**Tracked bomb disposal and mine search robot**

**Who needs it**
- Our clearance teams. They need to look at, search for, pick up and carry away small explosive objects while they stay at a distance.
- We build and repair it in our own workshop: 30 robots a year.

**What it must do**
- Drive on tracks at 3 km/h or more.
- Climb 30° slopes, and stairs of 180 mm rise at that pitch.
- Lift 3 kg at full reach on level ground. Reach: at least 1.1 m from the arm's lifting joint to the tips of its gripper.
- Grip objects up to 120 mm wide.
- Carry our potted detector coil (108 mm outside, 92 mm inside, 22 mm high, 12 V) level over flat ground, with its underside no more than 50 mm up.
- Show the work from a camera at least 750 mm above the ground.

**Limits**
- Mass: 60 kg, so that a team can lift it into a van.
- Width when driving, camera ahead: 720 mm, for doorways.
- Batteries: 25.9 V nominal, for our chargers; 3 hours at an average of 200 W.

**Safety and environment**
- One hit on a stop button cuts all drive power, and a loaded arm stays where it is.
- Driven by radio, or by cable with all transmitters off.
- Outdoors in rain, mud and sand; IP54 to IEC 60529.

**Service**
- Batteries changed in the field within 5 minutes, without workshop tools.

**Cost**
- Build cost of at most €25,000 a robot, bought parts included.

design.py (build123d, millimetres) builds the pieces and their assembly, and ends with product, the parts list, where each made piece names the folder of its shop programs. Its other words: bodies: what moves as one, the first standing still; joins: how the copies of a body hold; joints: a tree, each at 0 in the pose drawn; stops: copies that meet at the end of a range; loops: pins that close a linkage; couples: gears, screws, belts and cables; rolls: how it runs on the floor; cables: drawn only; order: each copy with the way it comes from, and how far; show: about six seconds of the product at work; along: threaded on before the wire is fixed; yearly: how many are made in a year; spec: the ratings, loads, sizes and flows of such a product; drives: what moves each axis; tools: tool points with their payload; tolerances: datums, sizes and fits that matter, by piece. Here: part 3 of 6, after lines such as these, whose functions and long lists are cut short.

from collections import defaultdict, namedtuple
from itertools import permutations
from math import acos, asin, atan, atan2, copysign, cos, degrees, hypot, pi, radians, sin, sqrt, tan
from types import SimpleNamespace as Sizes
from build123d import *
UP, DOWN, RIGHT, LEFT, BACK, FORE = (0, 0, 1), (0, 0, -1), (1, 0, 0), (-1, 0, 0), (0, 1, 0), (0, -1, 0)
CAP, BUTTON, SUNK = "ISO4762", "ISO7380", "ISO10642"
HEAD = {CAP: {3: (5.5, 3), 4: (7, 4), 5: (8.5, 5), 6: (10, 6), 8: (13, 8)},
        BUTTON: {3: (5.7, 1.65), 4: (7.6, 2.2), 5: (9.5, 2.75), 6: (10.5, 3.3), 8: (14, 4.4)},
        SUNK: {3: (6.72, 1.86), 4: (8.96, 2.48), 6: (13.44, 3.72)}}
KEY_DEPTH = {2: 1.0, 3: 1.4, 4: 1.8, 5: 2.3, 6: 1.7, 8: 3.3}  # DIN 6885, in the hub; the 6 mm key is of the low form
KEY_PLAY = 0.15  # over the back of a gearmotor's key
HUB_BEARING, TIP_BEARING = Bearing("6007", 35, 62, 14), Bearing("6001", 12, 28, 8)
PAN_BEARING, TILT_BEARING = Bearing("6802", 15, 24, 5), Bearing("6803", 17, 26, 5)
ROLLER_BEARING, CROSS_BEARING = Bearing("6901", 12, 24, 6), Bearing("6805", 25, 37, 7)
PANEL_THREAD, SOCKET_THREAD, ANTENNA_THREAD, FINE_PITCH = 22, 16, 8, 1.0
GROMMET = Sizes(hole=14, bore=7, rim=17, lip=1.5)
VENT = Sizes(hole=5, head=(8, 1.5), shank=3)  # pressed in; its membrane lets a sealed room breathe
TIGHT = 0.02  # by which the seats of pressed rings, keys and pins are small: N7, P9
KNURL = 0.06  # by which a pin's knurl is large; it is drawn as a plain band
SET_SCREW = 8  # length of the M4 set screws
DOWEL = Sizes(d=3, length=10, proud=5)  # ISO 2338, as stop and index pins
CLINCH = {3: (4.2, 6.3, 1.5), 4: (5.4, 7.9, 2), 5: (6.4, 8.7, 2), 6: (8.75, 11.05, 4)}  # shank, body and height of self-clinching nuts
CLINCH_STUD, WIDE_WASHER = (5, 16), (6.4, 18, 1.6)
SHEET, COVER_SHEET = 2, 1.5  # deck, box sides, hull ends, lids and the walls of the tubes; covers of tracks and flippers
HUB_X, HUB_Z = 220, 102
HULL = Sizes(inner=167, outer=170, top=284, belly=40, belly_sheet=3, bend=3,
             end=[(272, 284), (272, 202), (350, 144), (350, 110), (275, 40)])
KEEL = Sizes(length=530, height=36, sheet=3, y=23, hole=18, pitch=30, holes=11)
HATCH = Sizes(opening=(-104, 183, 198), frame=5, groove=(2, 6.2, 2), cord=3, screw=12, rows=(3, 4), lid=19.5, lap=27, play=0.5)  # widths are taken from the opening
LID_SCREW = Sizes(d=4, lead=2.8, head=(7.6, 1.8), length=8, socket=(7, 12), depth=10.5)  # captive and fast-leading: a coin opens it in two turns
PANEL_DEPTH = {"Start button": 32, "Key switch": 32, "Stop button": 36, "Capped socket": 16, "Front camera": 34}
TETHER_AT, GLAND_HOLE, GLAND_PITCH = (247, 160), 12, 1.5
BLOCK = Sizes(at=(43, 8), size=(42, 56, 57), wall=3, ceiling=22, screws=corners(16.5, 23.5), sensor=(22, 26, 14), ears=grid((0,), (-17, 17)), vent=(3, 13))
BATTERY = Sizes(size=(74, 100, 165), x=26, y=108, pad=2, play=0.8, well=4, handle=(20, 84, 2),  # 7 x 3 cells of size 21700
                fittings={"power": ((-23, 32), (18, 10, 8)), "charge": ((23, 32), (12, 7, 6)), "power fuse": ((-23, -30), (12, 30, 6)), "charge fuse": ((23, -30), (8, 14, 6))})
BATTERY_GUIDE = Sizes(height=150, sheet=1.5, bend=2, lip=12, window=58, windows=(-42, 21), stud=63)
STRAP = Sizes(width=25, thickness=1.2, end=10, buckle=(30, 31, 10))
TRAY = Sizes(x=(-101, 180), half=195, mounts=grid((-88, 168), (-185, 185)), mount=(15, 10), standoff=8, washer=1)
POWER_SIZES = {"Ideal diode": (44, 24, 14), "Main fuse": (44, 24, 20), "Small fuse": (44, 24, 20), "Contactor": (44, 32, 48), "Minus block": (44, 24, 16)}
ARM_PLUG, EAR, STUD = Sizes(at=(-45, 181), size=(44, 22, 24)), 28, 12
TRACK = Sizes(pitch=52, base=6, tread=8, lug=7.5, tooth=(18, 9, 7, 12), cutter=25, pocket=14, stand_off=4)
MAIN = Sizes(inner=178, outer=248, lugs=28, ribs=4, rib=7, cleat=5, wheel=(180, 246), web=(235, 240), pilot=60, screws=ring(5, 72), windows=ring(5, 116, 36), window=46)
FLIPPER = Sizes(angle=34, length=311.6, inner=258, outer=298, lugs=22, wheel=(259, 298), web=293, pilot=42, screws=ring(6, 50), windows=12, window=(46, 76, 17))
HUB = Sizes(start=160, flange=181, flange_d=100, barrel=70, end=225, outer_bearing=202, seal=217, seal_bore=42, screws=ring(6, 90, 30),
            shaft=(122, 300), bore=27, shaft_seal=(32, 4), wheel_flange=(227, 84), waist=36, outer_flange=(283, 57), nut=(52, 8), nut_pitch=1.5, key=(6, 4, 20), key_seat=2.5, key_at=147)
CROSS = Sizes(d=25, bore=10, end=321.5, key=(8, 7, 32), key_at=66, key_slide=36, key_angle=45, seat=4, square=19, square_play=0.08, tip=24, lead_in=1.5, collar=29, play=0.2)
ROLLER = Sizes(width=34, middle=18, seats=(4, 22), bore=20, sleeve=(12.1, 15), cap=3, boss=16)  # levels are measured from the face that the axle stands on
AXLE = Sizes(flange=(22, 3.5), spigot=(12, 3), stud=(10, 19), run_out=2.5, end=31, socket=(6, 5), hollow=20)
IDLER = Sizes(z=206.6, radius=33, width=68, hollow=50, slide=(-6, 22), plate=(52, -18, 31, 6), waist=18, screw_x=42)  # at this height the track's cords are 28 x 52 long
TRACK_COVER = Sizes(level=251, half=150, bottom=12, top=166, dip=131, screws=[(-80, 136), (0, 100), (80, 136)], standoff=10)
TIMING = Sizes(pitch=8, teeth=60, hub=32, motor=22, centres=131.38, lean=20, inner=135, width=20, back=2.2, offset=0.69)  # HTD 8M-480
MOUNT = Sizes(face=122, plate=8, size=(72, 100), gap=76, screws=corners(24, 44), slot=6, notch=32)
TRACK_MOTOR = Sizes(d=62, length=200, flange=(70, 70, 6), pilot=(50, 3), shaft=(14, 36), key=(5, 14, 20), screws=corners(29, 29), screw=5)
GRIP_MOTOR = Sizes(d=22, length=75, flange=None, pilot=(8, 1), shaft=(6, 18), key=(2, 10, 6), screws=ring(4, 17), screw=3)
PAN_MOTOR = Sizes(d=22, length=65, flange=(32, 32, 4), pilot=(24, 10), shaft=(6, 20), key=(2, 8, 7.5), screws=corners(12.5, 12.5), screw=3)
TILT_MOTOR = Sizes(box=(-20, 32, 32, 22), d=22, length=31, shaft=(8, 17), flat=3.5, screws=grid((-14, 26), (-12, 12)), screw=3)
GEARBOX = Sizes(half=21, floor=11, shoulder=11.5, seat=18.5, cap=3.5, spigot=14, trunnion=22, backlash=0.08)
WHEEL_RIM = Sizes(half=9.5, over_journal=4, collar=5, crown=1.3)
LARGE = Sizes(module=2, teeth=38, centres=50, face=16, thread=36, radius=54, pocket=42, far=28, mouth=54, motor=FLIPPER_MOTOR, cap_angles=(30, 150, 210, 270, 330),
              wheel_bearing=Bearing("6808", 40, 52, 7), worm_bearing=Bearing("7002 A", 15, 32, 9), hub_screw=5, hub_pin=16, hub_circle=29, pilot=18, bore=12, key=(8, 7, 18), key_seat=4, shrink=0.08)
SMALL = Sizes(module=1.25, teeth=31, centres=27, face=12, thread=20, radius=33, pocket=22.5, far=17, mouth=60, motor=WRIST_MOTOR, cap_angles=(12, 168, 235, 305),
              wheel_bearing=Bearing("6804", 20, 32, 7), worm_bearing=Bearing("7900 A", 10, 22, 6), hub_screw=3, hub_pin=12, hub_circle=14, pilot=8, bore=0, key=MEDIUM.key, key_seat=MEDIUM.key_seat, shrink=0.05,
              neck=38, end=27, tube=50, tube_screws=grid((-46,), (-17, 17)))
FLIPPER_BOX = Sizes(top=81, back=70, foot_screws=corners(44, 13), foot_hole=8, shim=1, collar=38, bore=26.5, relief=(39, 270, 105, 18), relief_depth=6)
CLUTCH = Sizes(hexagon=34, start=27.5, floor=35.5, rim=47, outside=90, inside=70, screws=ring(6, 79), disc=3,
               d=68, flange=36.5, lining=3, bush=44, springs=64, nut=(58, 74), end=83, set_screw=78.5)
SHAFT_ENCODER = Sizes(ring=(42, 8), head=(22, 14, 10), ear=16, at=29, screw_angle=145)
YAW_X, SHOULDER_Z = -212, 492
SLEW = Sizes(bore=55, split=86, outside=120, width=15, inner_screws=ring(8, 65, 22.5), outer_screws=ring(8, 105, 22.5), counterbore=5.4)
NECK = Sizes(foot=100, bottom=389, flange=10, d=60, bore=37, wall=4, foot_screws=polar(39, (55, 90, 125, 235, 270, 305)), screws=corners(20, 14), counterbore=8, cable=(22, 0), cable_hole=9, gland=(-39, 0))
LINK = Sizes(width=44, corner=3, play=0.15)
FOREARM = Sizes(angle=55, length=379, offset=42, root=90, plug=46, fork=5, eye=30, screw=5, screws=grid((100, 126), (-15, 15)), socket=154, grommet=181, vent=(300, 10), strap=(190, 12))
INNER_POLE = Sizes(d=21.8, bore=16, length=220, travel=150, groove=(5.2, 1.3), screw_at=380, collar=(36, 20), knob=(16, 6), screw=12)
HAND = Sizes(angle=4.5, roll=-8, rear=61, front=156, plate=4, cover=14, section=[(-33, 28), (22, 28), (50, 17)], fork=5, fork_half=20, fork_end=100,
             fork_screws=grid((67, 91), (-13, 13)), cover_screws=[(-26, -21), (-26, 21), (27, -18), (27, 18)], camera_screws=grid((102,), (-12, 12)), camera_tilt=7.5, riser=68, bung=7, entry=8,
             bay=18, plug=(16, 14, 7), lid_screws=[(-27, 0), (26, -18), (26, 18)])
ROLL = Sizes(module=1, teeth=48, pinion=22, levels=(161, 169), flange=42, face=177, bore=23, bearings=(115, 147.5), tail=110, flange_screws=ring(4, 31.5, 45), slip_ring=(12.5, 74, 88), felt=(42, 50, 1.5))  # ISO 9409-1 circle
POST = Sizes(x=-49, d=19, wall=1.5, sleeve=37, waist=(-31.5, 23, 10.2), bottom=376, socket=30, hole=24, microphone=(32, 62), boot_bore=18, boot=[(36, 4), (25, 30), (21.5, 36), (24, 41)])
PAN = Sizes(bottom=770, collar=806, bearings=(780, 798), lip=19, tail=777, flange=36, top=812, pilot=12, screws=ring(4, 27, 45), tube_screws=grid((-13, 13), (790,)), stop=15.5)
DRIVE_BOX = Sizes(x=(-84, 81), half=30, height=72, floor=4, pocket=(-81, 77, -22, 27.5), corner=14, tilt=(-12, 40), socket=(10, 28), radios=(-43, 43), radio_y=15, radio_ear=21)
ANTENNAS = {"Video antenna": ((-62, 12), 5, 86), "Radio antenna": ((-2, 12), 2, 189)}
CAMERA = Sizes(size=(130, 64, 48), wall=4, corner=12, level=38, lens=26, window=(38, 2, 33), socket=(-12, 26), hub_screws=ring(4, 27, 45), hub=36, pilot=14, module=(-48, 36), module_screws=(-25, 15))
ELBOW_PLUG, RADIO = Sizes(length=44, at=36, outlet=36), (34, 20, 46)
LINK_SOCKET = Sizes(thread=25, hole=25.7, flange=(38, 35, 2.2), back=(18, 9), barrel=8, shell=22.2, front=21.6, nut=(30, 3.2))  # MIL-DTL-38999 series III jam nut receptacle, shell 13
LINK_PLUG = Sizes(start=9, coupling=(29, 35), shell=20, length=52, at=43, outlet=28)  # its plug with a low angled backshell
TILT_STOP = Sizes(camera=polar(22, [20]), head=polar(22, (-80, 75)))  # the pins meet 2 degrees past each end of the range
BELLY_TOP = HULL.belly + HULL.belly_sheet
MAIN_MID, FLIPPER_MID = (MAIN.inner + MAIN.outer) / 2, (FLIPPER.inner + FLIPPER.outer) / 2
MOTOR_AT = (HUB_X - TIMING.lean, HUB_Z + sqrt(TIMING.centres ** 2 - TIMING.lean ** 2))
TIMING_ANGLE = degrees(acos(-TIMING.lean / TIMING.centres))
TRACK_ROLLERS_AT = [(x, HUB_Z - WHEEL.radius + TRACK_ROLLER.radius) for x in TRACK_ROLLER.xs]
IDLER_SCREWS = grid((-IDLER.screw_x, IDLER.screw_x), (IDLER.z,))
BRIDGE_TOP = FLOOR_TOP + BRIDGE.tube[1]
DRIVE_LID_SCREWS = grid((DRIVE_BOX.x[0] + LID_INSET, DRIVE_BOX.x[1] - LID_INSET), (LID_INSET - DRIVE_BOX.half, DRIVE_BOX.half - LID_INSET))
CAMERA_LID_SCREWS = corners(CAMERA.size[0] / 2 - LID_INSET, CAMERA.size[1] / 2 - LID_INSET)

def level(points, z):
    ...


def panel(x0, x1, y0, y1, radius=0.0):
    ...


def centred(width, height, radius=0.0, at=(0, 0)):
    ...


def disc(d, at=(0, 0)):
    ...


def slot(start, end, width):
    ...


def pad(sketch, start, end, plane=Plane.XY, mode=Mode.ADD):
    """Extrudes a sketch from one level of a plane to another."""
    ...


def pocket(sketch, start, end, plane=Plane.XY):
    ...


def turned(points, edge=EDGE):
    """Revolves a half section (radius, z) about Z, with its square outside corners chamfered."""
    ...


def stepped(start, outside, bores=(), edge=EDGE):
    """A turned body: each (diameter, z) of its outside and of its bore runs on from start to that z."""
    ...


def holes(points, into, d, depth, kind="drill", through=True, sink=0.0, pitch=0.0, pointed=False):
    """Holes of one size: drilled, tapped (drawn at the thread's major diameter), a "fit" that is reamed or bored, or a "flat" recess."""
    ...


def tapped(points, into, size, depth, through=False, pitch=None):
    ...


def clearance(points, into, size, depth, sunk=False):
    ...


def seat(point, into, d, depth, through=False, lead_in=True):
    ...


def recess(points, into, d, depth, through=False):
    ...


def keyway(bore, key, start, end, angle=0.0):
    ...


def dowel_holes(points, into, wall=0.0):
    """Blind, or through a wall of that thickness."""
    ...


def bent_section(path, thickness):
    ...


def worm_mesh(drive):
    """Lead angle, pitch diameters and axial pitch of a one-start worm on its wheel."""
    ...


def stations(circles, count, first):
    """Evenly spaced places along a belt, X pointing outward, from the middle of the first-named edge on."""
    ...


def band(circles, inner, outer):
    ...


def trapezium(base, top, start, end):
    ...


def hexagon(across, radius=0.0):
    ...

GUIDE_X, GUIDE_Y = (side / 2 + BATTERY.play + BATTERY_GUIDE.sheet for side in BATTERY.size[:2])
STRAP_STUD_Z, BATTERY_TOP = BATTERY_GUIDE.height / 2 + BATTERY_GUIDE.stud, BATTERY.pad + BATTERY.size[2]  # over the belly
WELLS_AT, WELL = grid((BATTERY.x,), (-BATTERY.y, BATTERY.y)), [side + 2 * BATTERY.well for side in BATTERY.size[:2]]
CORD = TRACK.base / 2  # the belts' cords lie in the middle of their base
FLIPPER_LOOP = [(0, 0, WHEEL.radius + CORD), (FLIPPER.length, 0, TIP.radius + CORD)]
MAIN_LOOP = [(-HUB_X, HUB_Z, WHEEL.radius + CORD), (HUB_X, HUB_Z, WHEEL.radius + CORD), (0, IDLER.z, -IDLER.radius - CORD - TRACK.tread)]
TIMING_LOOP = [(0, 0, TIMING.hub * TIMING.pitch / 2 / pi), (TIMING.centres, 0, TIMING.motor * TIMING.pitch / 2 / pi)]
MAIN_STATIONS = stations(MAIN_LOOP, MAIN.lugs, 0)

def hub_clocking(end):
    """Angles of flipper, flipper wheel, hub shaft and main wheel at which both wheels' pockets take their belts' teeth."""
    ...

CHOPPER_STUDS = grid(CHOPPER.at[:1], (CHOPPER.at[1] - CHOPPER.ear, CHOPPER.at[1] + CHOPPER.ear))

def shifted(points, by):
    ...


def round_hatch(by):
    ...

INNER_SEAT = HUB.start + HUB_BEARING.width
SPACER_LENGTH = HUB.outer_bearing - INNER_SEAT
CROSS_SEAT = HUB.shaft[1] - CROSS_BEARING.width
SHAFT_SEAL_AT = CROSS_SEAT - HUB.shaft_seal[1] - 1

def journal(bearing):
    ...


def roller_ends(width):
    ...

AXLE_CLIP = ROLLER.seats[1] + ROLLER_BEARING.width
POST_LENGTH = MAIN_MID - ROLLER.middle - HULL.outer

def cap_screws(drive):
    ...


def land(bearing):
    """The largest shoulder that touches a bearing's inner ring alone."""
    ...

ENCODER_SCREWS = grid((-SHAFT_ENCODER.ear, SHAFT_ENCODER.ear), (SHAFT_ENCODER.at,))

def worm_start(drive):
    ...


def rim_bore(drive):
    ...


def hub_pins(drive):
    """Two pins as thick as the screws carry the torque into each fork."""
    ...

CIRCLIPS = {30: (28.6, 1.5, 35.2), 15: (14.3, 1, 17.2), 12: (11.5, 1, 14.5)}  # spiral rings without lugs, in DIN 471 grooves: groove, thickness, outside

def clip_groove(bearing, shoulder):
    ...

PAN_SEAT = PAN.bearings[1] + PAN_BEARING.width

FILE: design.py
def make_pan_spindle():
    shaft, under = PAN_MOTOR.shaft[0], PAN.collar + 0.6
    with BuildPart() as spindle:
        stepped(PAN.tail, [*clip_groove(PAN_BEARING, PAN.bearings[0]), (journal(PAN_BEARING), PAN_SEAT), (land(PAN_BEARING), under), (PAN.flange, PAN.top), (PAN.pilot - 0.05, PAN.top + 3)], edge=0.35)
        seat((0, 0, PAN.tail), UP, shaft + 0.02, 2.5 * shaft)
        keyway(shaft, PAN_MOTOR.key[0], PAN.tail, PAN.tail + 1.5 * shaft)
        tapped(level(PAN.screws, PAN.top), DOWN, 3, PAN.top - under, through=True)
    return spindle.part


RADIO_SCREWS = [(x + ear, DRIVE_BOX.radio_y) for x in DRIVE_BOX.radios for ear in (-DRIVE_BOX.radio_ear, DRIVE_BOX.radio_ear)]
TILT_SCREWS = [(x, -DRIVE_BOX.half, z) for x, z in shifted(TILT_MOTOR.screws, DRIVE_BOX.tilt)]


def make_head_housing():
    b, near_wall = DRIVE_BOX, DRIVE_BOX.half + DRIVE_BOX.pocket[2]
    with BuildPart() as housing:
        pad(panel(*b.x, -b.half, b.half, 2), 0, b.height)
        pocket(panel(*b.pocket, b.corner), b.floor, b.height)
        seat((0, 0, 0), UP, PAN.pilot, b.floor, through=True)
        clearance(level(PAN.screws, 0), UP, 3, b.floor)
        tapped(level(RADIO_SCREWS, 0), UP, 3, b.floor, through=True)
        tapped(level(DRIVE_LID_SCREWS, b.height), DOWN, 3, 8)
        seat((b.tilt[0], -b.half, b.tilt[1]), BACK, TILT_BEARING.outside, TILT_BEARING.width)
        recess([(b.tilt[0], -b.half, b.tilt[1])], BACK, TILT_BEARING.outside - 4, near_wall, through=True)
        clearance(TILT_SCREWS, BACK, 3, near_wall, sunk=True)
        dowel_holes([(-PAN.stop, -PAN.stop, 0)], UP, b.floor)
        dowel_holes([(x, -b.half, z) for x, z in shifted(TILT_STOP.head, b.tilt)], BACK)
        tapped([(b.x[1], *b.socket)], LEFT, SOCKET_THREAD, 7, through=True, pitch=FINE_PITCH)
    return housing.part


def make_head_lid():
    with BuildPart() as lid:
        pad(panel(*DRIVE_BOX.x, -DRIVE_BOX.half, DRIVE_BOX.half, 2), 0, SHEET)
        clearance(level(DRIVE_LID_SCREWS, 0), UP, 3, SHEET)
        holes([(*at, 0) for at, _, _ in ANTENNAS.values()], UP, ANTENNA_THREAD + 0.3, SHEET)
    return lid.part


TILT_SET_SCREW = (DRIVE_BOX.half + 1 + CAMERA.level) / 2


def make_tilt_hub():
    wall, top = DRIVE_BOX.half, CAMERA.level + 3
    with BuildPart() as hub:
        stepped(wall - TILT_BEARING.width, [(journal(TILT_BEARING), wall), (land(TILT_BEARING), wall + 1), (CAMERA.hub, CAMERA.level), (CAMERA.pilot - 0.05, top)], [(TILT_MOTOR.shaft[0] + 0.02, top)], edge=0.3)
        tapped(level(CAMERA.hub_screws, CAMERA.level), DOWN, 3, CAMERA.level - wall - 1, through=True)
        tapped([(0, CAMERA.hub / 2, TILT_SET_SCREW)], FORE, 4, CAMERA.hub / 2 - 3, through=True)
    return hub.part


def make_camera_housing():
    """About the tilt axis, open toward its lid; the lens looks along -X."""
    c, (length, height, depth) = CAMERA, CAMERA.size
    with BuildPart() as housing:
        pad(centred(length, height, 2), 0, depth)
        pocket(centred(length - 2 * c.wall, height - 2 * c.wall, c.corner), c.wall, depth)
        seat((0, 0, 0), UP, c.pilot, c.wall, through=True)
        clearance(level(c.hub_screws, 0), UP, 3, c.wall)
        dowel_holes(level(TILT_STOP.camera, 0), UP, c.wall)
        tapped(level(CAMERA_LID_SCREWS, depth), DOWN, 3, 8)
        recess([(-length / 2, 0, c.lens)], RIGHT, c.window[0] + 0.2, c.window[1])
        recess([(-length / 2, 0, c.lens)], RIGHT, c.window[2], c.wall + 1, through=True)
        tapped([(length / 2, *c.socket)], LEFT, SOCKET_THREAD, 7, through=True, pitch=FINE_PITCH)
        clearance([(x, -height / 2, c.lens) for x in c.module_screws], BACK, 3, c.wall)
    return housing.part


def make_camera_lid():
    with BuildPart() as lid:
        pad(centred(*CAMERA.size[:2], 2), 0, SHEET)
        clearance(level(CAMERA_LID_SCREWS, 0), UP, 3, SHEET)
    return lid.part


# ================================================================ Bought parts, modelled to their catalogue sizes
def make_screw(standard, size, length):
    (head, height), r, tip = HEAD[standard][size], size / 2, min(0.12 * size, 0.6)
    top = {CAP: [(r, 0), (head / 2, 0), (head / 2, 0.9 * height), (0.45 * head, height), (0, height)],
           BUTTON: [(r, 0), (head / 2, 0), (head / 2, 0.15 * height), (0.45 * head, 0.4 * height), (0.34 * head, 0.78 * height), (0.22 * head, height), (0, height)],
           SUNK: [(r, -height), (head / 2, 0), (0, 0)]}[standard]
    with BuildPart() as screw:
        turned([(0, -length), (r - tip, -length), (r, tip - length), *top], edge=0)
        pocket(hexagon(size * (0.8 if standard == CAP else 0.6)), top[-1][1] - 0.55 * height, top[-1][1])
    return screw.part


def make_set_screw(size, length):
    r = size / 2
    with BuildPart() as screw:
        turned([(0, -length), (r - 0.5, -length), (r, 0.5 - length), (r, 0), (0, 0)], edge=0)
        pocket(hexagon(r), -r, 0)
    return screw.part


def make_thumb_screw():
    with BuildPart() as screw:
        stepped(-INNER_POLE.screw, [(5, 0), INNER_POLE.knob], edge=0.4)
    return screw.part


def tooth_gap(drive, z):
    """The gap that the worm's thread rolls out of its wheel at level z, on +Y."""
    mesh, m = worm_mesh(drive), drive.module
    wheel, worm_r = mesh.wheel / 2, mesh.worm / 2
    deep, shallow = sqrt((worm_r + 1.25 * m) ** 2 - z * z), worm_r - 1.15 * m

    def flank(side):
        along = lambda s: side * (mesh.pitch / 4 + GEARBOX.backlash * m / 2 - (hypot(s, z) - worm_r) * mesh.flank) - mesh.pitch * atan2(z, s) / (2 * pi)
        rolled = lambda s, x: Vector(x, wheel + worm_r - s, z).rotate(Axis.Z, degrees((x - along(s)) / wheel))
        touch = lambda s: rolled(s, (worm_r - s) * 0.002 / (along(s + 0.001) - along(s - 0.001)))
        return [touch(shallow), touch((shallow + deep) / 2), touch(deep), rolled(deep, 0)]

    left, right = flank(-1), flank(1)[::-1]
    floor = left[2:] + right[:2]
    return Wire([Edge.make_three_point_arc(*left[:3]), *[Edge.make_line(a, b) for a, b in zip(floor, floor[1:])], Edge.make_three_point_arc(*right[1:]), Edge.make_line(right[-1], left[0])])


def make_wheel_rim(drive):
    """A throated worm wheel with two keyways; its middle section has a tooth on +X."""
    mesh, m, bore, half, face = worm_mesh(drive), drive.module, rim_bore(drive), WHEEL_RIM.half, drive.face / 2
    gap = Solid.make_loft([tooth_gap(drive, k * (face + 0.2) / 3) for k in range(-3, 4)])
    with BuildPart() as rim:
        stepped(-half, [(bore + 9, -face), (mesh.wheel + 2 * WHEEL_RIM.crown * m, face), (bore + 9, half)], [(bore, half)], edge=0)
        Torus(drive.centres, mesh.worm / 2 - m, mode=Mode.SUBTRACT)
        for angle in (0, 180):
            keyway(bore, drive.key[0], -half, half, angle)
        add([Rot(Z=(k + 0.5) * 360 / drive.teeth - 90) * gap for k in range(drive.teeth)], mode=Mode.SUBTRACT, clean=False)
    return rim.part


def make_slip_hub():
    """Hub, flange and first lining of the friction clutch."""
    c = CLUTCH
    with BuildPart() as hub:
        stepped(c.flange, [(c.d, c.rim - c.lining), (c.d - 1, c.rim), (c.bush, c.end)], [(CROSS.d + 0.04, c.end)])
        keyway(CROSS.d, CROSS.key[0], c.flange, c.end)
        tapped([(c.bush / 2, 0, c.set_screw)], LEFT, 4, (c.bush - CROSS.d) / 2, through=True)
    return hub.part


def make_slip_hub_nut():
    """Second lining, thrust plate, disc springs and adjusting nut of the friction clutch."""
    c, start = CLUTCH, CLUTCH.rim + CLUTCH.disc
    with BuildPart() as nut:
        stepped(start, [(c.d - 1, start + c.lining), (c.d, c.springs), c.nut], [(c.bush, c.nut[1])])
    return nut.part


def make_encoder_ring():
    d, width = SHAFT_ENCODER.ring
    with BuildPart() as code_ring:
        stepped(0, [(d, width)], [(CROSS.d + 0.04, width)], edge=0.3)
        tapped([(d / 2, 0, width / 2)], LEFT, 4, d / 2, through=True)
    return code_ring.part


def make_pin(d, length, knurl):
    """The knurled end lies at z = length."""
    with BuildPart() as pin:
        stepped(0, [(d, length - knurl), (d + KNURL, length)], edge=0.3)
    return pin.part


def make_nut(size, across, height, collar=0.0):
    with BuildPart() as nut:
        pad(hexagon(across), 0, height)
        if collar:
            pad(disc(0.9 * across), height, height + collar)
        pocket(disc(size), 0, height + collar)
    return nut.part


def make_ring(bore, outside, thickness, edge=0.0):
    with BuildPart() as part:
        stepped(0, [(outside, thickness)], [(bore, thickness)] if bore else (), edge)
    return part.part


def make_clinch_nut(size):
    shank, body, height = CLINCH[size]
    with BuildPart() as nut:
        stepped(-0.9, [(shank, 0), (body, height)], [(size, height)], edge=0)
    return nut.part


def make_key(width, height, length):
    with BuildPart() as key:
        pad(slot((0, (width - length) / 2), (0, (length - width) / 2), width), 0, height, Plane.YZ)
    return key.part


def make_circlip(shaft):
    groove, thickness, outside = CIRCLIPS[shaft]
    with BuildPart() as clip:
        pad(disc(outside) - disc(groove), 0, thickness)
        pocket(panel(0, outside, -1, 1), 0, thickness)
    return clip.part


def make_inner_ring(bearing):
    return make_ring(bearing.bore, bearing.bore + 0.32 * (bearing.outside - bearing.bore), bearing.width, 0.3)


def make_outer_ring(bearing):
    return make_ring(bearing.bore + 0.32 * (bearing.outside - bearing.bore) + 0.5, bearing.outside, bearing.width, 0.3)


def make_slewing_inner_ring():
    with BuildPart() as inner:
        stepped(0, [(SLEW.split - 0.5, SLEW.width)], [(SLEW.bore, SLEW.width)])
        tapped(level(SLEW.inner_screws, SLEW.width), DOWN, 5, SLEW.width, through=True)
    return inner.part


def make_slewing_outer_ring():
    with BuildPart() as outer:
        stepped(0, [(SLEW.outside, SLEW.width)], [(SLEW.split, SLEW.width)])
        recess(level(SLEW.outer_screws, SLEW.width), DOWN, 9.5, SLEW.counterbore)
        clearance(level(SLEW.outer_screws, SLEW.width), DOWN, 5, SLEW.width)
    return outer.part


def make_lip_seal(shaft, bore, width):
    lip, outside, u = shaft / 2, bore / 2, width / 7
    wall = min(2, (outside - lip) / 3.5)
    with BuildPart() as seal:
        turned([(outside, 0), (outside, width), (lip + u, width), (lip, 2 * u), (lip + 2.5 * u, 1.5 * u), (lip + 3 * u, 5 * u), (outside - wall, 5 * u), (outside - wall, 0)], edge=0)
    return seal.part


def make_v_ring():
    """Drawn as sold: its bore is stretched onto the neck's foot, and its lip, which sheds rain and sand outward, is pressed back by the deck."""
    r = NECK.foot / 2 - 1
    with BuildPart() as seal:
        turned([(r, 10), (r + 5, 10), (r + 6, 4.5), (r + 2.5, 4.5), (r + 7.5, -0.3), (r + 6.5, -1.5), (r, 4)], edge=0)
    return seal.part


def make_hatch_cord():
    """Drawn round, as sold; the lid squeezes it by a third."""
    path = round_hatch(sum(HATCH.groove[:2]) / 2).outer_wire()
    with BuildPart() as cord:
        with BuildSketch(path ^ 0):
            Circle(HATCH.cord / 2)
        sweep(path=path)
    return cord.part


def make_bung():
    with BuildPart() as bung:
        stepped(-3, [(HAND.bung + 0.4, 0), (HAND.bung + 3, 1)], [(1.5, 1)], edge=0.3)
    return bung.part


def make_hub_nut():
    with BuildPart() as nut:
        stepped(0, [(HUB.nut[0], HUB.nut[1] - 2), (HUB.seal_bore, HUB.nut[1])], [(HUB_BEARING.bore, HUB.nut[1])])
        with PolarLocations(HUB.nut[0] / 2, 4):
            Box(4, 5, 2 * HUB.nut[1], mode=Mode.SUBTRACT)
    return nut.part


def guide_teeth(places, middle):
    base, top, height, width = TRACK.tooth
    pad(Sketch([at * trapezium(base, top, 1 - CORD, -CORD - height) for at in places]), middle - width / 2, middle + width / 2)


def make_flipper_belt():
    places = stations(FLIPPER_LOOP, FLIPPER.lugs, 1)
    with BuildPart() as belt:
        pad(band(FLIPPER_LOOP, -CORD, CORD), FLIPPER.inner, FLIPPER.outer)
        pad(Sketch([at * trapezium(22, 14, 0, CORD + TRACK.lug) for at in places]), FLIPPER.inner, FLIPPER.outer)
        guide_teeth(places, FLIPPER_MID)
    return belt.part

def make_main_track():
    step = (MAIN.outer - MAIN.inner - MAIN.rib) / (MAIN.ribs - 1)
    with BuildPart() as track:
        pad(band(MAIN_LOOP, -CORD, CORD), MAIN.inner, MAIN.outer)
        for k in range(MAIN.ribs):
            pad(band(MAIN_LOOP, 0, CORD + TRACK.tread), MAIN.inner + k * step, MAIN.inner + k * step + MAIN.rib)
        pad(Sketch([at * trapezium(14, 9, 0, CORD + MAIN.cleat) for at in MAIN_STATIONS]), MAIN.inner + 1, MAIN.outer - 1)
        guide_teeth(MAIN_STATIONS, MAIN_MID)
    return track.part


def make_timing_belt():
    span = (TIMING.inner, TIMING.inner + TIMING.width)
    with BuildPart() as belt:
        pad(band(TIMING_LOOP, -TIMING.offset, TIMING.back - TIMING.offset), *span)
        pad(Sketch([at * trapezium(5, 2.4, 0, -3.6) for at in stations(TIMING_LOOP, TIMING.teeth, 1)]), *span)
    return belt.part


def pulley_rim(teeth, start, end):
    pitch_r = teeth * TIMING.pitch / 2 / pi
    pad(disc(2 * (pitch_r - TIMING.offset)), start, end)
    with Locations((0, 0, (start + end) / 2)), PolarLocations(pitch_r - 1.5, teeth):
        Cylinder(2.8, end - start, mode=Mode.SUBTRACT)


def make_hub_pulley():
    start = HUB.start - SPACER_LENGTH
    with BuildPart() as pulley:
        pulley_rim(TIMING.hub, TIMING.inner - 2, TIMING.inner + TIMING.width + 2)
        pad(disc(HUB.seal_bore + 1), start, HUB.start)
        pocket(disc(HUB_BEARING.bore + TIGHT), start, HUB.start)
        keyway(HUB_BEARING.bore, HUB.key[0], start, HUB.start, hub_clocking(1).shaft - TIMING_ANGLE)
    return pulley.part


PULLEY_SCREW = Sizes(mouth=25, tip=TRACK_MOTOR.shaft[0] / 2 + KEY_DEPTH[TRACK_MOTOR.key[0]] - KEY_PLAY, level=TIMING.inner + TIMING.width / 2)  # down a tooth's gap onto the key


def make_motor_pulley():
    start, end = TIMING.inner - 1, TIMING.inner + TIMING.width + 1
    with BuildPart() as pulley:
        pulley_rim(TIMING.motor, start, end)
        for z in (start - 1.5, end):
            pad(disc(60), z, z + 1.5)
        pocket(disc(TRACK_MOTOR.shaft[0] + TIGHT), start - 1.5, end + 1.5)
        keyway(TRACK_MOTOR.shaft[0], TRACK_MOTOR.key[0], start - 1.5, end + 1.5)
        tapped([(PULLEY_SCREW.mouth, 0, PULLEY_SCREW.level)], LEFT, 4, PULLEY_SCREW.mouth - PULLEY_SCREW.tip, through=True)
    return pulley.part


SHAFT_ROOT = 12  # how far a gearmotor's output is drawn into its case


def make_gearmotor(motor):
    """Planetary gear, motor and encoder behind the mounting face at z = 0."""
    d, length, (pilot, rise), shaft = motor.d, motor.length, motor.pilot, motor.shaft[0]
    with BuildPart() as case:
        stepped(-length, [(0.85 * d, -0.86 * length), (0.96 * d, -0.4 * length), (d, 0), (pilot, rise)], edge=0.4)
        if motor.flange:
            pad(centred(*motor.flange[:2], 3), -motor.flange[2], 0)
            clearance(level(motor.screws, 0), DOWN, motor.screw, motor.flange[2])
            pocket(disc(pilot - 3.5), 0, rise)
        else:
            tapped(level(motor.screws, 0), DOWN, motor.screw, 2.5 * motor.screw)
        pocket(disc(shaft + 0.1), -SHAFT_ROOT, rise)
    return case.part


def make_motor_shaft(motor):
    (d, length), (key, start, key_length) = motor.shaft, motor.key
    with BuildPart() as shaft:
        stepped(-SHAFT_ROOT, [(d, length)], edge=0.3)
        pad(panel(0, d / 2 + KEY_DEPTH[key] - KEY_PLAY, -key / 2, key / 2), start, start + key_length)
    return shaft.part


def make_tilt_motor():
    m, (x0, x1, height, depth) = TILT_MOTOR, TILT_MOTOR.box
    with BuildPart() as case:
        pad(panel(x0, x1, -height / 2, height / 2, 2), -depth, 0)
        pad(disc(m.d - 1, (0, -depth / 2)), x1, x1 + m.length, Plane.YZ)
        tapped(level(m.screws, 0), DOWN, m.screw, 7)
        pocket(disc(m.shaft[0] + 0.1), -SHAFT_ROOT, 0)
    return case.part


def make_tilt_motor_shaft():
    d, length = TILT_MOTOR.shaft
    with BuildPart() as shaft:
        stepped(-SHAFT_ROOT, [(d, length)], edge=0.3)
        pocket(panel(-d, d, TILT_MOTOR.flat, d), 5, length)
    return shaft.part


def make_slip_ring_stator():
    d, start, end = ROLL.slip_ring
    with BuildPart() as stator:
        stepped(start - 2, [(d + 8, start), (d, end + 2)], [(0, start + 2), (6.1, end + 2)], edge=0)
    return stator.part


def make_slip_ring_rotor():
    """Ends in the keyed plug that meets the grip motor's tail."""
    tail = ROLL.face - GRIP_MOTOR.length
    with BuildPart() as rotor:
        stepped(ROLL.slip_ring[1] + 2, [(6, tail - 8), (11, tail)], edge=0)
    return rotor.part


def make_grommet(hole, bore, rim, wall=SHEET):
    with BuildPart() as grommet:
        stepped(-wall - GROMMET.lip, [(rim, -wall), (hole, 0), (rim, GROMMET.lip)], [(bore, GROMMET.lip)], edge=0.4)
    return grommet.part


def make_gland():
    with BuildPart() as gland:
        turned([(3, -8), (6, -8), (6, 5.5), (8.4, 5.5), (8.4, 16), (6, 22), (3, 22)], edge=0)
        pad(hexagon(15) - disc(GLAND_HOLE), 0, 3.5)
    return gland.part


def panel_part(thread, behind, front, bore=0.0):
    """A round unit whose threaded barrel goes through a wall at z = 0."""
    with BuildPart() as unit:
        stepped(-behind, [(thread - 3, -10)] * (behind > 10) + [(thread, 0), *front], [(0, 1), (bore, front[-1][1])] if bore else (), edge=0.4)
    return unit.part


def make_start_button():
    return panel_part(PANEL_THREAD, PANEL_DEPTH["Start button"], [(26, 3), (22, 12)])


def make_stop_button():
    return panel_part(PANEL_THREAD, PANEL_DEPTH["Stop button"], [(28, 6), (16, 12), (34, 24)])


def make_key_switch():
    with BuildPart() as switch:
        add(panel_part(PANEL_THREAD, PANEL_DEPTH["Key switch"], [(27, 5), (18, 9)]))
        pad(centred(2, 20, 0.5), 9, 26)
    return switch.part


def make_front_camera():
    return panel_part(PANEL_THREAD, PANEL_DEPTH["Front camera"], [(28, 6), (18, 7)])


def make_capped_socket(height):
    return panel_part(SOCKET_THREAD, PANEL_DEPTH["Capped socket"], [(20, 3), (18, height)])


def make_socket():
    """Circular M12 socket to IEC 61076-2-101, on an M16 x 1 panel thread."""
    return panel_part(SOCKET_THREAD, 7, [(20, 3), (12, 13)])


def make_straight_plug():
    with BuildPart() as plug:
        stepped(3, [(20, 18), (17, 36), (13, 48), (9, 58)], [(12, 13), (0, 58)], edge=0.4)
    return plug.part


def make_elbow_plug():
    size = ELBOW_PLUG
    with BuildPart() as plug:
        stepped(3, [(20, 18), (17, size.length)], [(12, 13), (0, size.length)], edge=0.4)
        pad(disc(13, (0, size.at)), 0, size.outlet - 12, Plane.YZ)
        pad(disc(9, (0, size.at)), size.outlet - 12, size.outlet, Plane.YZ)
    return plug.part


def make_antenna(d, length):
    return panel_part(ANTENNA_THREAD, 8, [(11, 3), (7, 10), (d, length)])


def make_microphone():
    return panel_part(SOCKET_THREAD, 10, [POST.microphone])


def make_post_boot():  # stretches over the tube
    with BuildPart() as boot:
        stepped(-SHEET - GROMMET.lip, [(POST.hole + 3, -SHEET), (POST.hole, 0), *POST.boot], [(POST.boot_bore, POST.boot[-1][1])], edge=0.4)
    return boot.part


def make_link_socket():
    """Comes through its wall from inside; the face of its flange lies at z = 0."""
    s, (d, flats, thickness) = LINK_SOCKET, LINK_SOCKET.flange
    with BuildPart() as socket:
        stepped(-thickness - s.back[1], [(s.back[0], -thickness), (d, 0), (s.thread, s.barrel), (s.shell, s.front)], edge=0.4)
        pocket(disc(2 * d) - centred(flats, flats), -thickness, 0)
    return socket.part


def make_link_plug():
    p = LINK_PLUG
    with BuildPart() as plug:
        stepped(p.start, [p.coupling, (p.shell, p.length)], [(LINK_SOCKET.shell, LINK_SOCKET.front), (0, p.length)], edge=0.4)
        pad(disc(13, (0, p.at)), 0, p.outlet - 10, Plane.YZ)
        pad(disc(9, (0, p.at)), p.outlet - 10, p.outlet, Plane.YZ)
    return plug.part


def make_vent():
    with BuildPart() as vent:
        stepped(-VENT.shank, [(VENT.hole + KNURL, 0), VENT.head], edge=0.4)
    return vent.part


def make_lid_screw():  # its retaining ring is left out
    (head, height), r = LID_SCREW.head, LID_SCREW.d / 2
    with BuildPart() as screw:
        turned([(0, -LID_SCREW.length), (r, -LID_SCREW.length), (r, -height), (head / 2, 0), (0, 0)])
        pocket(centred(0.75 * head, 1.6), -0.8, 0)
    return screw.part


def make_lid_receptacle():
    d, length = LID_SCREW.socket
    with BuildPart() as receptacle:
        stepped(-length, [(d - 0.4, -HATCH.frame), (d + KNURL, 0)], [(0, -LID_SCREW.depth), (LID_SCREW.d, 0)], edge=0.3)
    return receptacle.part


def eared_box(length, width, height, ear, size):
    """A module on a base plate with a screw ear at each end of X."""
    with BuildPart() as module:
        pad(centred(length, width, 2), 0, height)
        pad(slot((-ear, 0), (ear, 0), 2.4 * size), 0, 3)
        clearance([(-ear, 0, 3), (ear, 0, 3)], DOWN, size, 3)
    return module.part


def make_radio_module():
    return eared_box(*RADIO, DRIVE_BOX.radio_ear, 3)


def make_attitude_sensor():
    return eared_box(BLOCK.sensor[1], BLOCK.sensor[0], BLOCK.sensor[2], BLOCK.ears[1][1], 3)


def make_arm_plug():
    return eared_box(*ARM_PLUG.size, EAR, 4)


def make_power_part(name):
    """Contactor, diode, fuse holder or busbar, with two terminal studs on top."""
    length, width, height = POWER_SIZES[name]
    with BuildPart() as part:
        add(eared_box(length, width, height, EAR, 4))
        for x in (-STUD, STUD):
            pad(hexagon(8).moved(Pos(x, 0)), height, height + 4)
            pad(disc(5, (x, 0)), height, height + 10)
    return part.part


def make_battery():
    """Its top has an XT60 socket for power, an XT30 socket for charge and a capped fuse for each."""
    top, (*groove, depth) = BATTERY.size[2], BATTERY.handle
    with BuildPart() as pack:
        pad(centred(*BATTERY.size[:2], 6), 0, top)
        chamfer(pack.edges().group_by(Axis.Z)[0], 4)
        for at, (*plan, height) in BATTERY.fittings.values():
            pad(centred(*plan, 2, at), top, top + height)
        pocket(centred(*groove, 2), top - depth, top)  # the webbing handle folds into it, and is not drawn
    return pack.part


def make_battery_strap():
    """Both ends stay on their studs; the buckle opens by hand."""
    half, (length, width, height) = [(GUIDE_X, STRAP_STUD_Z - STRAP.end), (GUIDE_X, BATTERY_TOP, 2)], STRAP.buckle
    with BuildPart() as strap:
        pad(bent_section([(-x, *rest) for x, *rest in half] + half[::-1], STRAP.thickness), -STRAP.width / 2, STRAP.width / 2, Plane.XZ)
        pad(centred(length, width, 3), BATTERY_TOP, BATTERY_TOP + height)
        for side in (-1, 1):
            clearance([(side * GUIDE_X, 0, STRAP_STUD_Z)], (side, 0, 0), 5, STRAP.thickness)
    return strap.part


def make_tray_mount():
    d, height = TRAY.mount
    with BuildPart() as mount:
        stepped(0, [(d, height)], [(4, height / 2 - 0.5), (0, height / 2 + 0.5), (4, height)], edge=0)
    return mount.part


def make_zoom_camera():
    bottom = CAMERA.wall - CAMERA.size[1] / 2
    with BuildPart() as camera:
        pad(panel(*CAMERA.module, bottom, 24, 2), CAMERA.lens - 18, CAMERA.lens + 18)
        pad(disc(32, (0, CAMERA.lens)), -59, CAMERA.module[0], Plane.YZ)
        tapped([(x, bottom, CAMERA.lens) for x in CAMERA.module_screws], BACK, 3, 6)
    return camera.part


def make_wrist_camera():
    """On its wedge foot, looking down at the jaws; Z runs forward from its screws."""
    body = Pos(11, 0, 8) * Rot(Y=-HAND.camera_tilt)
    with BuildPart() as camera:
        add(body * Solid.make_box(26, 24, 66, Plane((0, -12, 0))))
        add(body * Solid.make_cylinder(9, 69, Plane((13, 0, 0))))
        pad(panel(-16, 16, -5, 48, 2), 0, 3, Plane.YZ)
        pad(panel(-9, 9, 10, 48, 2), 3, 13, Plane.YZ)
        clearance([(3, w, 0) for _, w in HAND.camera_screws], LEFT, 3, 3)
    return camera.part


def make_harness_strap():
    inner = centred(SMALL.tube, LINK.width, LINK.corner)
    with BuildPart() as strap:
        pad(centred(SMALL.tube + 6, LINK.width + 6, LINK.corner + 3) - inner, 0, FOREARM.strap[1], Plane.YZ)
    return strap.part


# ================================================================ Where each copy sits, what it moves with, and the order of assembly
PLACES, BODIES = defaultdict(list), defaultdict(list)
SCREWS, JOINS, JOINTS, COUPLES, LOOPS, STOPS, DRIVES, ORDER = {}, [], [], [], [], [], [], []
SCREW_NAMES = {CAP: "Thread-locked cap screw", BUTTON: "Thread-locked button screw", SUNK: "Countersunk screw"}
WORLD = Location()
# Cap and button screws come with a patch that locks and seals (DIN 267-27); all other threads but the nylon nuts' get thread locker.
# Screws through the skin, and the motor mounts over their slots, are set in non-setting sealant. Gears, worms and pins are greased.


def frame(origin, z, x=None):
    return Location(Plane(origin, x_dir=x, z_dir=z))


def point(place, at=(0, 0, 0)):
    return [round(v, 3) for v in (place * Pos(*at)).position]


def way(place, direction=UP):
    return [round(v, 5) for v in (place * Pos(*direction)).position - place.position]


def place(piece, body, *places):
    """Adds copies of a piece to a body, and gives their names."""
    names = [f"{piece}-{len(PLACES[piece]) + k + 1}" for k in range(len(places))]
    PLACES[piece] += places
    BODIES[body] += names
    return names


def move(steps, copies, at=None, direction=UP, travel=0, **how):
    steps.append({"put": copies, **({"from": way(at, direction), "travel": travel} if travel else {}), **how})


def put(steps, piece, body, at, direction=UP, travel=0, **how):
    """Places one copy, which comes in along a direction of its own."""
    names = place(piece, body, at)
    move(steps, names, at, direction, travel, **how)
    return names[0]


def put_all(steps, piece, body, at, points, out, travel, then=()):
    """Places several copies; then lists further moves on their way out."""
    names = place(piece, body, *[at * frame(p, out) for p in points])
    if then:
        move(steps, names, path=[way(at, leg) for leg in (Vector(out) * travel, *then)])
    else:
        move(steps, names, at, out, travel)
    return names


def put_group(steps, name, group, at=None, direction=UP, travel=0, **how):
    ORDER.append({"group": name, "steps": group})
    move(steps, ["@" + name], at, direction, travel, **how)


def screw(steps, body, standard, size, length, at, points, out=UP, then=()):
    piece = f"{SCREW_NAMES[standard]} M{size}x{length}"
    SCREWS[piece] = f"{standard} M{size}x{length}"
    return put_all(steps, piece, body, at, points, out, length + 3, then)


def join(kind, first, *others):
    JOINS.extend([first, other, kind] for other in others)


def bed(first, *others):
    join("glue", first, *others)  # a film of non-setting sealant under a screwed flange, which holds nothing and comes off again


def dowels(steps, holder, body, at, points, out):
    """Pins that are pressed into a face and stand proud of it."""
    sunk = Vector(out) * (DOWEL.length - DOWEL.proud)
    join("press", holder, *put_all(steps, "Dowel 3x10", body, at, [Vector(p) - sunk for p in points], out, DOWEL.length))


def hinge(name, on, at, moves=None, **more):
    JOINTS.append({"name": name, "type": "hinge", "on": on, "moves": moves or name, "at": point(at), "axis": way(at), **more})


def couple(follows, drive, follower, driver, **how):
    COUPLES.append({"follows": follows, "drive": drive, "between": [follower, driver], **how})


def drive(joint, motor, rated, peak, speed, brake=True):
    # Tilt and grip have no spring brake; there "brake" stands for a worm or lead screw, which locks by itself
    DRIVES.append({"joint": joint, "by": motor, "rated": rated, "peak": peak, "speed": speed, "brake": brake})


def bearing(steps, name, at, shaft_body, housing_body, direction, travel):
    rings = place(f"{name} inner ring", shaft_body, at) + place(f"{name} outer ring", housing_body, at)
    move(steps, rings, at, direction, travel)
    return rings


def gearmotor(steps, name, at, case_body, shaft_body, travel, turn=0.0):
    unit = place(name, case_body, at) + place(f"{name} shaft", shaft_body, at * Rot(Z=turn))
    move(steps, unit, at, DOWN, travel)
    return unit


# ---------------------------------------------------------------- The welded hull. Each side has its own frame: X toward its driven hub, Y up, Z outward
SIDES = {"left": frame((0, 0, 0), FORE, RIGHT), "right": frame((0, 0, 0), BACK, LEFT)}
AXLE_OF = {("left", 1): "rear", ("left", -1): "front", ("right", 1): "front", ("right", -1): "rear"}
HUB_PADS, HUB_SHAFTS, CROSS_SHAFTS = {}, {}, {}
belly = put(ORDER, "Belly", "hull", Pos(Z=HULL.belly))
join("press", belly, *place("Clinch stud M5", "hull", *[Pos(*at, HULL.belly) for at in CHOPPER_STUDS]))
move(ORDER, BODIES["hull"][1:], WORLD, DOWN, 20)
join("weld", belly, *[put(ORDER, "Keel", "hull", side * Pos(0, BELLY_TOP, KEEL.y), BACK, 60) for side in SIDES.values()])
BATTERIES_AT = [Pos(x, y, BELLY_TOP) * Rot(Z=180 * (y < 0)) for x, y in WELLS_AT]
STRAP_ENDS_AT = []
for number, at in enumerate([at * Rot(Z=turn) * frame((-GUIDE_X, 0, BATTERY_GUIDE.height / 2), RIGHT, BACK) for at in BATTERIES_AT for turn in (0, 180)], 1):
    steps = []
    guide = put(steps, "Battery guide", "hull", at)
    STRAP_ENDS_AT.append(at * frame((0, BATTERY_GUIDE.stud, 0), DOWN))
    join("press", guide, put(steps, "Clinch stud M5", "hull", STRAP_ENDS_AT[-1] * Pos(Z=-BATTERY_GUIDE.sheet), DOWN, 20))
    put_group(ORDER, f"battery guide {number}", steps, WORLD, UP, 20)
    join("weld", belly, guide)


def fit_hull_side(name, side):
    """Nuts and studs are clinched into it, so that all that hangs on it is screwed on from outside."""
    steps = []
    wall = put(steps, "Hull side", "hull", side * Pos(Z=HULL.inner))
    join("press", wall, *put_all(steps, "Clinch nut M6", "hull", side, level(IDLER_SCREWS, HULL.inner), DOWN, 8))
    studs = place("Clinch stud M5", "hull", *[side * Pos(*at, HULL.inner) for at in TRACK_COVER.screws])
    move(steps, studs, side, DOWN, 20)
    join("press", wall, *studs)
    rail = put(steps, "Roller rail", "hull", side * Pos(Z=HULL.outer), UP, 20)
    join("weld", rail, wall, *put_all(steps, "Roller post", "hull", side, level(TRACK_ROLLERS_AT, HULL.outer), UP, 20))
    for end in (-1, 1):
        HUB_PADS[name, end] = put(steps, "Hub pad", "hull", side * Pos(end * HUB_X, HUB_Z), UP, 20)
        join("weld", wall, HUB_PADS[name, end])
    put_group(ORDER, f"{name} side", steps, side, UP, 30)
    return wall


hull_sides = [fit_hull_side(*side) for side in SIDES.items()]
hull_ends = [put(ORDER, "Hull end", "hull", Rot(Z=turn), RIGHT, 100) for turn in (0, 180)]
floor = put(ORDER, "Floor", "hull", Pos(Z=HULL.top), UP, 30)
join("weld", belly, *hull_sides, *hull_ends)
join("weld", floor, *hull_sides, *hull_ends)
for hull_side in hull_sides:
    join("weld", hull_side, *hull_ends)


# ---------------------------------------------------------------- Hubs and track drives
def hub_frame(side, end, angle=0.0):
    return SIDES[side] * Pos(end * HUB_X, HUB_Z) * Rot(Z=angle)


def hub_name(side, end):
    return f"{side} track" if end > 0 else f"{side} idle hub"


def fit_hub(side, end):
    """A cartridge of housing, bearings, seal and hollow shaft; the driven one gets its pulley inside the hull."""
    body, at, turning, steps = hub_name(side, end), hub_frame(side, end), hub_frame(side, end, hub_clocking(end).shaft), []
    housing = put(steps, "Hub housing", "hull", at)
    outer = bearing(steps, "Hub bearing", at * Pos(Z=HUB.outer_bearing), body, "hull", UP, 30)
    join("press", housing, outer[1], put(steps, "Hub seal", "hull", at * Pos(Z=HUB.seal), UP, 15))
    shaft = HUB_SHAFTS[side, end] = put(steps, "Hub shaft", body, turning, UP, 110)
    put(steps, "Hub spacer", body, at * Pos(Z=INNER_SEAT), DOWN, 85)
    inner = bearing(steps, "Hub bearing", at * Pos(Z=HUB.start), body, "hull", DOWN, 60)
    join("press", housing, inner[1])
    join("press", shaft, outer[0], inner[0])
    nut_at, pulley = turning * Pos(Z=HUB.start - SPACER_LENGTH - HUB.nut[1]), None
    if end > 0:
        join("press", shaft, put(steps, "Pulley key", body, turning * Pos(HUB_BEARING.bore / 2 - HUB.key_seat, 0, HUB.key_at), RIGHT, 10))
    else:
        put(steps, "Hub spacer", body, at * Pos(Z=HUB.start - SPACER_LENGTH), DOWN, 45)
        put(steps, "Hub nut", body, nut_at, DOWN, 15)
    put_group(ORDER, body + " cartridge", steps, at, UP, 60 if end > 0 else 205)
    bed(housing, HUB_PADS[side, end])
    for x, y in HUB.screws:  # they go in behind the wheel's flange, which the key just clears
        screw(ORDER, "hull", CAP, 5, 16, at, [(x, y, HUB.flange)], then=[(x / 3, y / 3, 0), (0, 0, 110)])
    if end > 0:
        pulley = put(ORDER, "Hub pulley", body, at * Rot(Z=TIMING_ANGLE), DOWN, 45)
        put(ORDER, "Hub nut", body, nut_at, DOWN, 15)
    hinge(body, "hull", at * Pos(Z=MAIN_MID))
    return pulley


def fit_track_drive(side, pulley):
    at, body, steps = SIDES[side] * Pos(*MOTOR_AT) * Rot(Z=TIMING_ANGLE), f"{side} motor shaft", []
    put(steps, "Motor mount", "hull", at * Pos(Z=MOUNT.face))
    motor = gearmotor(steps, "Track gearmotor", at * Pos(Z=MOUNT.face), "hull", body, 45)
    screw(steps, "hull", CAP, 5, 12, at, level(TRACK_MOTOR.screws, MOUNT.face - TRACK_MOTOR.flange[2]), DOWN)
    small = put(steps, "Motor pulley", body, at, UP, 40)
    put(steps, "Set screw M4x8", body, at * frame((PULLEY_SCREW.tip + SET_SCREW, 0, PULLEY_SCREW.level), RIGHT), UP, 25)  # the pulley slides on by hand, so that no press loads the motor's bearings
    belt = put(steps, "Timing belt", "hull", hub_frame(side, 1, TIMING_ANGLE), in_place="threaded")
    put_group(ORDER, f"{side} track drive", steps, path=[way(SIDES[side], (0, 0, -50)), way(SIDES[side], (-20, 0, 0)), [0, 0, 260]])
    screw(ORDER, "hull", BUTTON, 6, 16, at, level(MOUNT.screws, HULL.outer))
    hinge(body, "hull", at * Pos(Z=TIMING.inner))
    couple(body, f"{side} track", small, pulley, belt=belt)
    drive(f"{side} track", motor, 20, 40, 630)


# ---------------------------------------------------------------- Worm drives
def fit_worm_drive(steps, size, at, angle, names, fixed, moving, joint, fork=0):
    """Rim, both bearings and the pins for an arm joint's forks are pressed on the bench, and the wheel slides into its housing with them.
    It stands at angle; the worm is screwed through its throat and, with anti-fretting paste, into the far bearing."""
    housing, label, wheel_piece = names
    mesh, step, body = worm_mesh(size), 360 / size.teeth, f"{joint} worm"
    turn = ((angle - 90 + step / 2) % step - step / 2) * size.teeth
    along, shaft, hub = at * frame((0, size.centres, 0), RIGHT, FORE), [], []
    case = put(steps, housing, fixed, at)
    far = bearing(steps, f"{label} worm bearing", along * Pos(Z=size.far), body, fixed, DOWN, size.mouth + size.far + 15)
    wheel = put(hub, wheel_piece, moving, at * Rot(Z=angle))
    keys = [put(hub, f"Rim key {size.key[0]}", moving, at * Rot(Z=angle + side) * Pos(X=rim_bore(size) / 2 - size.key_seat), RIGHT, 10) for side in (0, 180)]
    rim = put(hub, f"{label} wheel rim", moving, at * Rot(Z=angle), UP, 50)
    below = bearing(hub, f"{label} wheel bearing", at * Pos(Z=-GEARBOX.seat), moving, fixed, DOWN, 15)
    above = bearing(hub, f"{label} wheel bearing", at * Pos(Z=GEARBOX.shoulder), moving, fixed, UP, 30)
    join("press", wheel, rim, *keys, below[0], above[0])
    for side in (-1, 1) if fork else ():
        ends = level(hub_pins(size), side * (GEARBOX.trunnion + fork))
        pins = place(f"Knurled pin {size.hub_screw}x{size.hub_pin}", moving, *[at * Rot(Z=angle) * frame(p, (0, 0, -side)) for p in ends])
        move(hub, pins, at, (0, 0, side), size.hub_pin)
        join("press", wheel, *pins)
    put_group(steps, f"{joint} worm wheel", hub, at, UP, 55)
    worm_copy = put(shaft, f"{label} worm", body, along * Rot(Z=turn))
    near = bearing(shaft, f"{label} worm bearing", along * Pos(Z=worm_start(size)), body, fixed, DOWN, 15)
    join("press", worm_copy, near[0])
    join("press", case, far[1], near[1])
    put_group(steps, f"{joint} worm shaft", shaft, along, DOWN, size.mouth + size.far + 15, lead=round(mesh.pitch, 4))
    steps[-1]["at"] = point(along)
    bed(case, put(steps, f"{label} cap", fixed, at, UP, 20))
    screw(steps, fixed, SUNK, 3, 10, at, level(cap_screws(size), GEARBOX.half))
    hinge(body, fixed, along)
    couple(body, joint, worm_copy, rim, ratio=size.teeth)
    return Sizes(case=case, wheel=wheel, body=body, mouth=along * Pos(Z=-size.mouth), turn=turn)


def fit_flange_motor(steps, name, size, box, fixed, length):
    """The motor's flange lies with its long side toward the wheel's axis."""
    motor = gearmotor(steps, name, box.mouth, fixed, box.body, size.motor.shaft[1] + 5, box.turn)
    screw(steps, fixed, CAP, size.motor.screw, length, box.mouth, level(size.motor.screws, -size.motor.flange[2]), DOWN)
    return motor


def keyed_frame(side):
    """The cross shaft's, with its key toward the hatch."""
    return hub_frame(side, 1, FLIPPER.angle + 90)


def encoder_frame(side):
    return hub_frame(side, 1) * Rot(Z=SHAFT_ENCODER.screw_angle) * frame((0, 0, -GEARBOX.trunnion), DOWN, RIGHT)


def fit_flipper_drive(side):
    """The worm wheel turns the cross shaft through a clutch that slips at 200 N m; an encoder on the shaft keeps the angle."""
    axle, steps, clutch, keyed = AXLE_OF[side, 1], [], [], keyed_frame(side)
    at, body, turning = hub_frame(side, 1), f"{axle} flippers", hub_frame(side, 1, FLIPPER.angle)
    box = fit_worm_drive(steps, LARGE, at, FLIPPER.angle, ("Flipper gear housing", "Large", "Flipper worm wheel"), "hull", body, body)
    motor = fit_flange_motor(steps, "Flipper gearmotor", LARGE, box, "hull", 12)
    put(clutch, "Slip hub", body, keyed)
    put(clutch, "Clutch disc", body, turning * Pos(Z=CLUTCH.rim), UP, 40)
    put(clutch, "Slip hub nut", body, keyed, UP, 40)
    join("glue", box.wheel, put(clutch, "Clutch cup", body, turning, DOWN, 20))  # retaining compound fills the hexagon's play
    screw(clutch, body, CAP, 5, 12, turning, level(CLUTCH.screws, CLUTCH.rim + CLUTCH.disc))
    put_group(steps, f"{axle} clutch", clutch, at, UP, 20)
    put(steps, "Shaft encoder head", "hull", at * frame((0, SHAFT_ENCODER.at, -GEARBOX.half), DOWN, RIGHT), UP, 10)
    screw(steps, "hull", BUTTON, 3, 8, at, level(ENCODER_SCREWS, -GEARBOX.half - 3), DOWN)
    put(steps, "Shaft encoder ring", body, encoder_frame(side), UP, 15)
    bed(belly, put(ORDER, "Foot shim", "hull", at * frame((0, BELLY_TOP - HUB_Z, 0), BACK, RIGHT), path=[way(at, (0, 5, 0)), way(at, (-25, 0, 0)), [0, 0, 260]]))
    put_group(ORDER, f"{axle} flipper drive", steps, path=[way(at, (0, 5, 0)), way(at, (-10, 0, 0)), [0, 0, 260]])  # clears the floor's edge by 3 mm, and the other motor's tail by 8
    hinge(body, "hull", at, range=[-90 - FLIPPER.angle, 90 - FLIPPER.angle])
    drive(body, motor, 150, 180, 15)  # 9.4 N m x 38 x 0.42; the front pair lifts its end of the loaded robot with 140


def fit_cross_shaft(side):
    """The shaft goes through the bare hubs; seals and bearings follow over its ends, and never meet its keyseat. It lines the gearbox up before that is screwed down."""
    at, keyed, body = hub_frame(side, 1), keyed_frame(side), f"{AXLE_OF[side, 1]} flippers"
    key_foot = CROSS.d / 2 - CROSS.seat
    CROSS_SHAFTS[body] = put(ORDER, "Cross shaft", body, keyed * Rot(Z=-CROSS.key_angle), DOWN, 640)
    for hub in (hub for hub, axle in AXLE_OF.items() if axle == AXLE_OF[side, 1]):
        seal = put(ORDER, "Shaft seal", hub_name(*hub), hub_frame(*hub) * Pos(Z=SHAFT_SEAL_AT), UP, 40)
        join("press", HUB_SHAFTS[hub], seal, bearing(ORDER, "Cross shaft bearing", hub_frame(*hub) * Pos(Z=CROSS_SEAT), body, hub_name(*hub), UP, 35)[1])
    put(ORDER, "Set screw M4x8", body, encoder_frame(side) * frame((CROSS.d / 2 + SET_SCREW, 0, SHAFT_ENCODER.ring[1] / 2), RIGHT), UP, 12)
    put(ORDER, "Wheel key", body, keyed * Pos(key_foot, 0, CROSS.key_at), path=[way(keyed, (0, 0, CROSS.key_slide)), way(keyed, (60, 0, 0))])
    put(ORDER, "Set screw M4x8", body, keyed * frame((key_foot + CROSS.key[1] + SET_SCREW, 0, CLUTCH.set_screw), RIGHT), UP, 260)
    put_all(ORDER, "Wide washer M6", "hull", at, [(x, HULL.belly - HUB_Z, z) for x, z in FLIPPER_BOX.foot_screws], FORE, 10)
    screw(ORDER, "hull", BUTTON, 6, 16, at, [(x, HULL.belly - WIDE_WASHER[2] - HUB_Z, z) for x, z in FLIPPER_BOX.foot_screws], FORE)


for side_name in SIDES:
    fit_flipper_drive(side_name)
for side_name in SIDES:
    fit_track_drive(side_name, fit_hub(side_name, 1))
for side_name in SIDES:
    fit_hub(side_name, -1)
for side_name in SIDES:
    fit_cross_shaft(side_name)


# ---------------------------------------------------------------- Rollers and idlers
def fit_roller(steps, piece, name, carrier, at, width=ROLLER.width, plate=0):
    """The axle screws into a post, or takes a nut behind a plate; the roller slides on and is held by a ring. At is the face that the axle stands on."""
    axle, group = put(steps, "Roller axle", carrier, at, UP, AXLE.stud[1] + 3), []
    if plate:
        put(steps, "Thin nut M10", carrier, at * frame((0, 0, -plate), DOWN, RIGHT), UP, AXLE.stud[1])
    wheel = put(group, piece, name, at)
    near = bearing(group, "Roller bearing", at * Pos(Z=ROLLER.seats[0]), carrier, name, DOWN, width / 2)
    put(group, "Roller sleeve", carrier, at * Pos(Z=ROLLER.seats[0] + ROLLER_BEARING.width), UP, width)
    join("press", wheel, near[1], bearing(group, "Roller bearing", at * Pos(Z=ROLLER.seats[1]), carrier, name, UP, width / 2)[1])
    put_group(steps, name, group, at, UP, width)
    join("snap", axle, put(steps, "Roller circlip", carrier, at * Pos(Z=AXLE_CLIP), UP, width / 2))
    join("press", wheel, put(steps, "Roller cap", name, at * Pos(Z=roller_ends(width)[1] - ROLLER.cap), UP, 8))
    hinge(name, carrier, at * Pos(Z=ROLLER.middle))


def fit_idler(name, side):
    at, steps = side * Pos(0, IDLER.z, HULL.outer), []
    join("weld", put(steps, "Idler slide", "hull", at), put(steps, "Roller post", "hull", at, UP, 20))  # from behind, in its chamfer, and dressed flush
    put_group(ORDER, f"{name} idler slide", steps, at, UP, 85)
    screw(ORDER, "hull", BUTTON, 6, 16, side, level(IDLER_SCREWS, HULL.outer + IDLER.plate[3]))
    fit_roller(ORDER, "Idler", f"{name} idler", "hull", at * Pos(Z=POST_LENGTH), IDLER.width)


for side_name, side in SIDES.items():
    for k, (x, z) in enumerate(TRACK_ROLLERS_AT, 1):
        fit_roller(ORDER, "Track roller", f"{side_name} track roller {k}", "hull", side * Pos(x, z, HULL.outer + POST_LENGTH))
    put_all(ORDER, "Cover standoff", "hull", side, level(TRACK_COVER.screws, HULL.outer), UP, 16)

# ---------------------------------------------------------------- Yaw bridge
YAW, steps = Pos(X=YAW_X), []
put(steps, "Yaw plate", "hull", YAW * Pos(Z=BRIDGE_TOP))
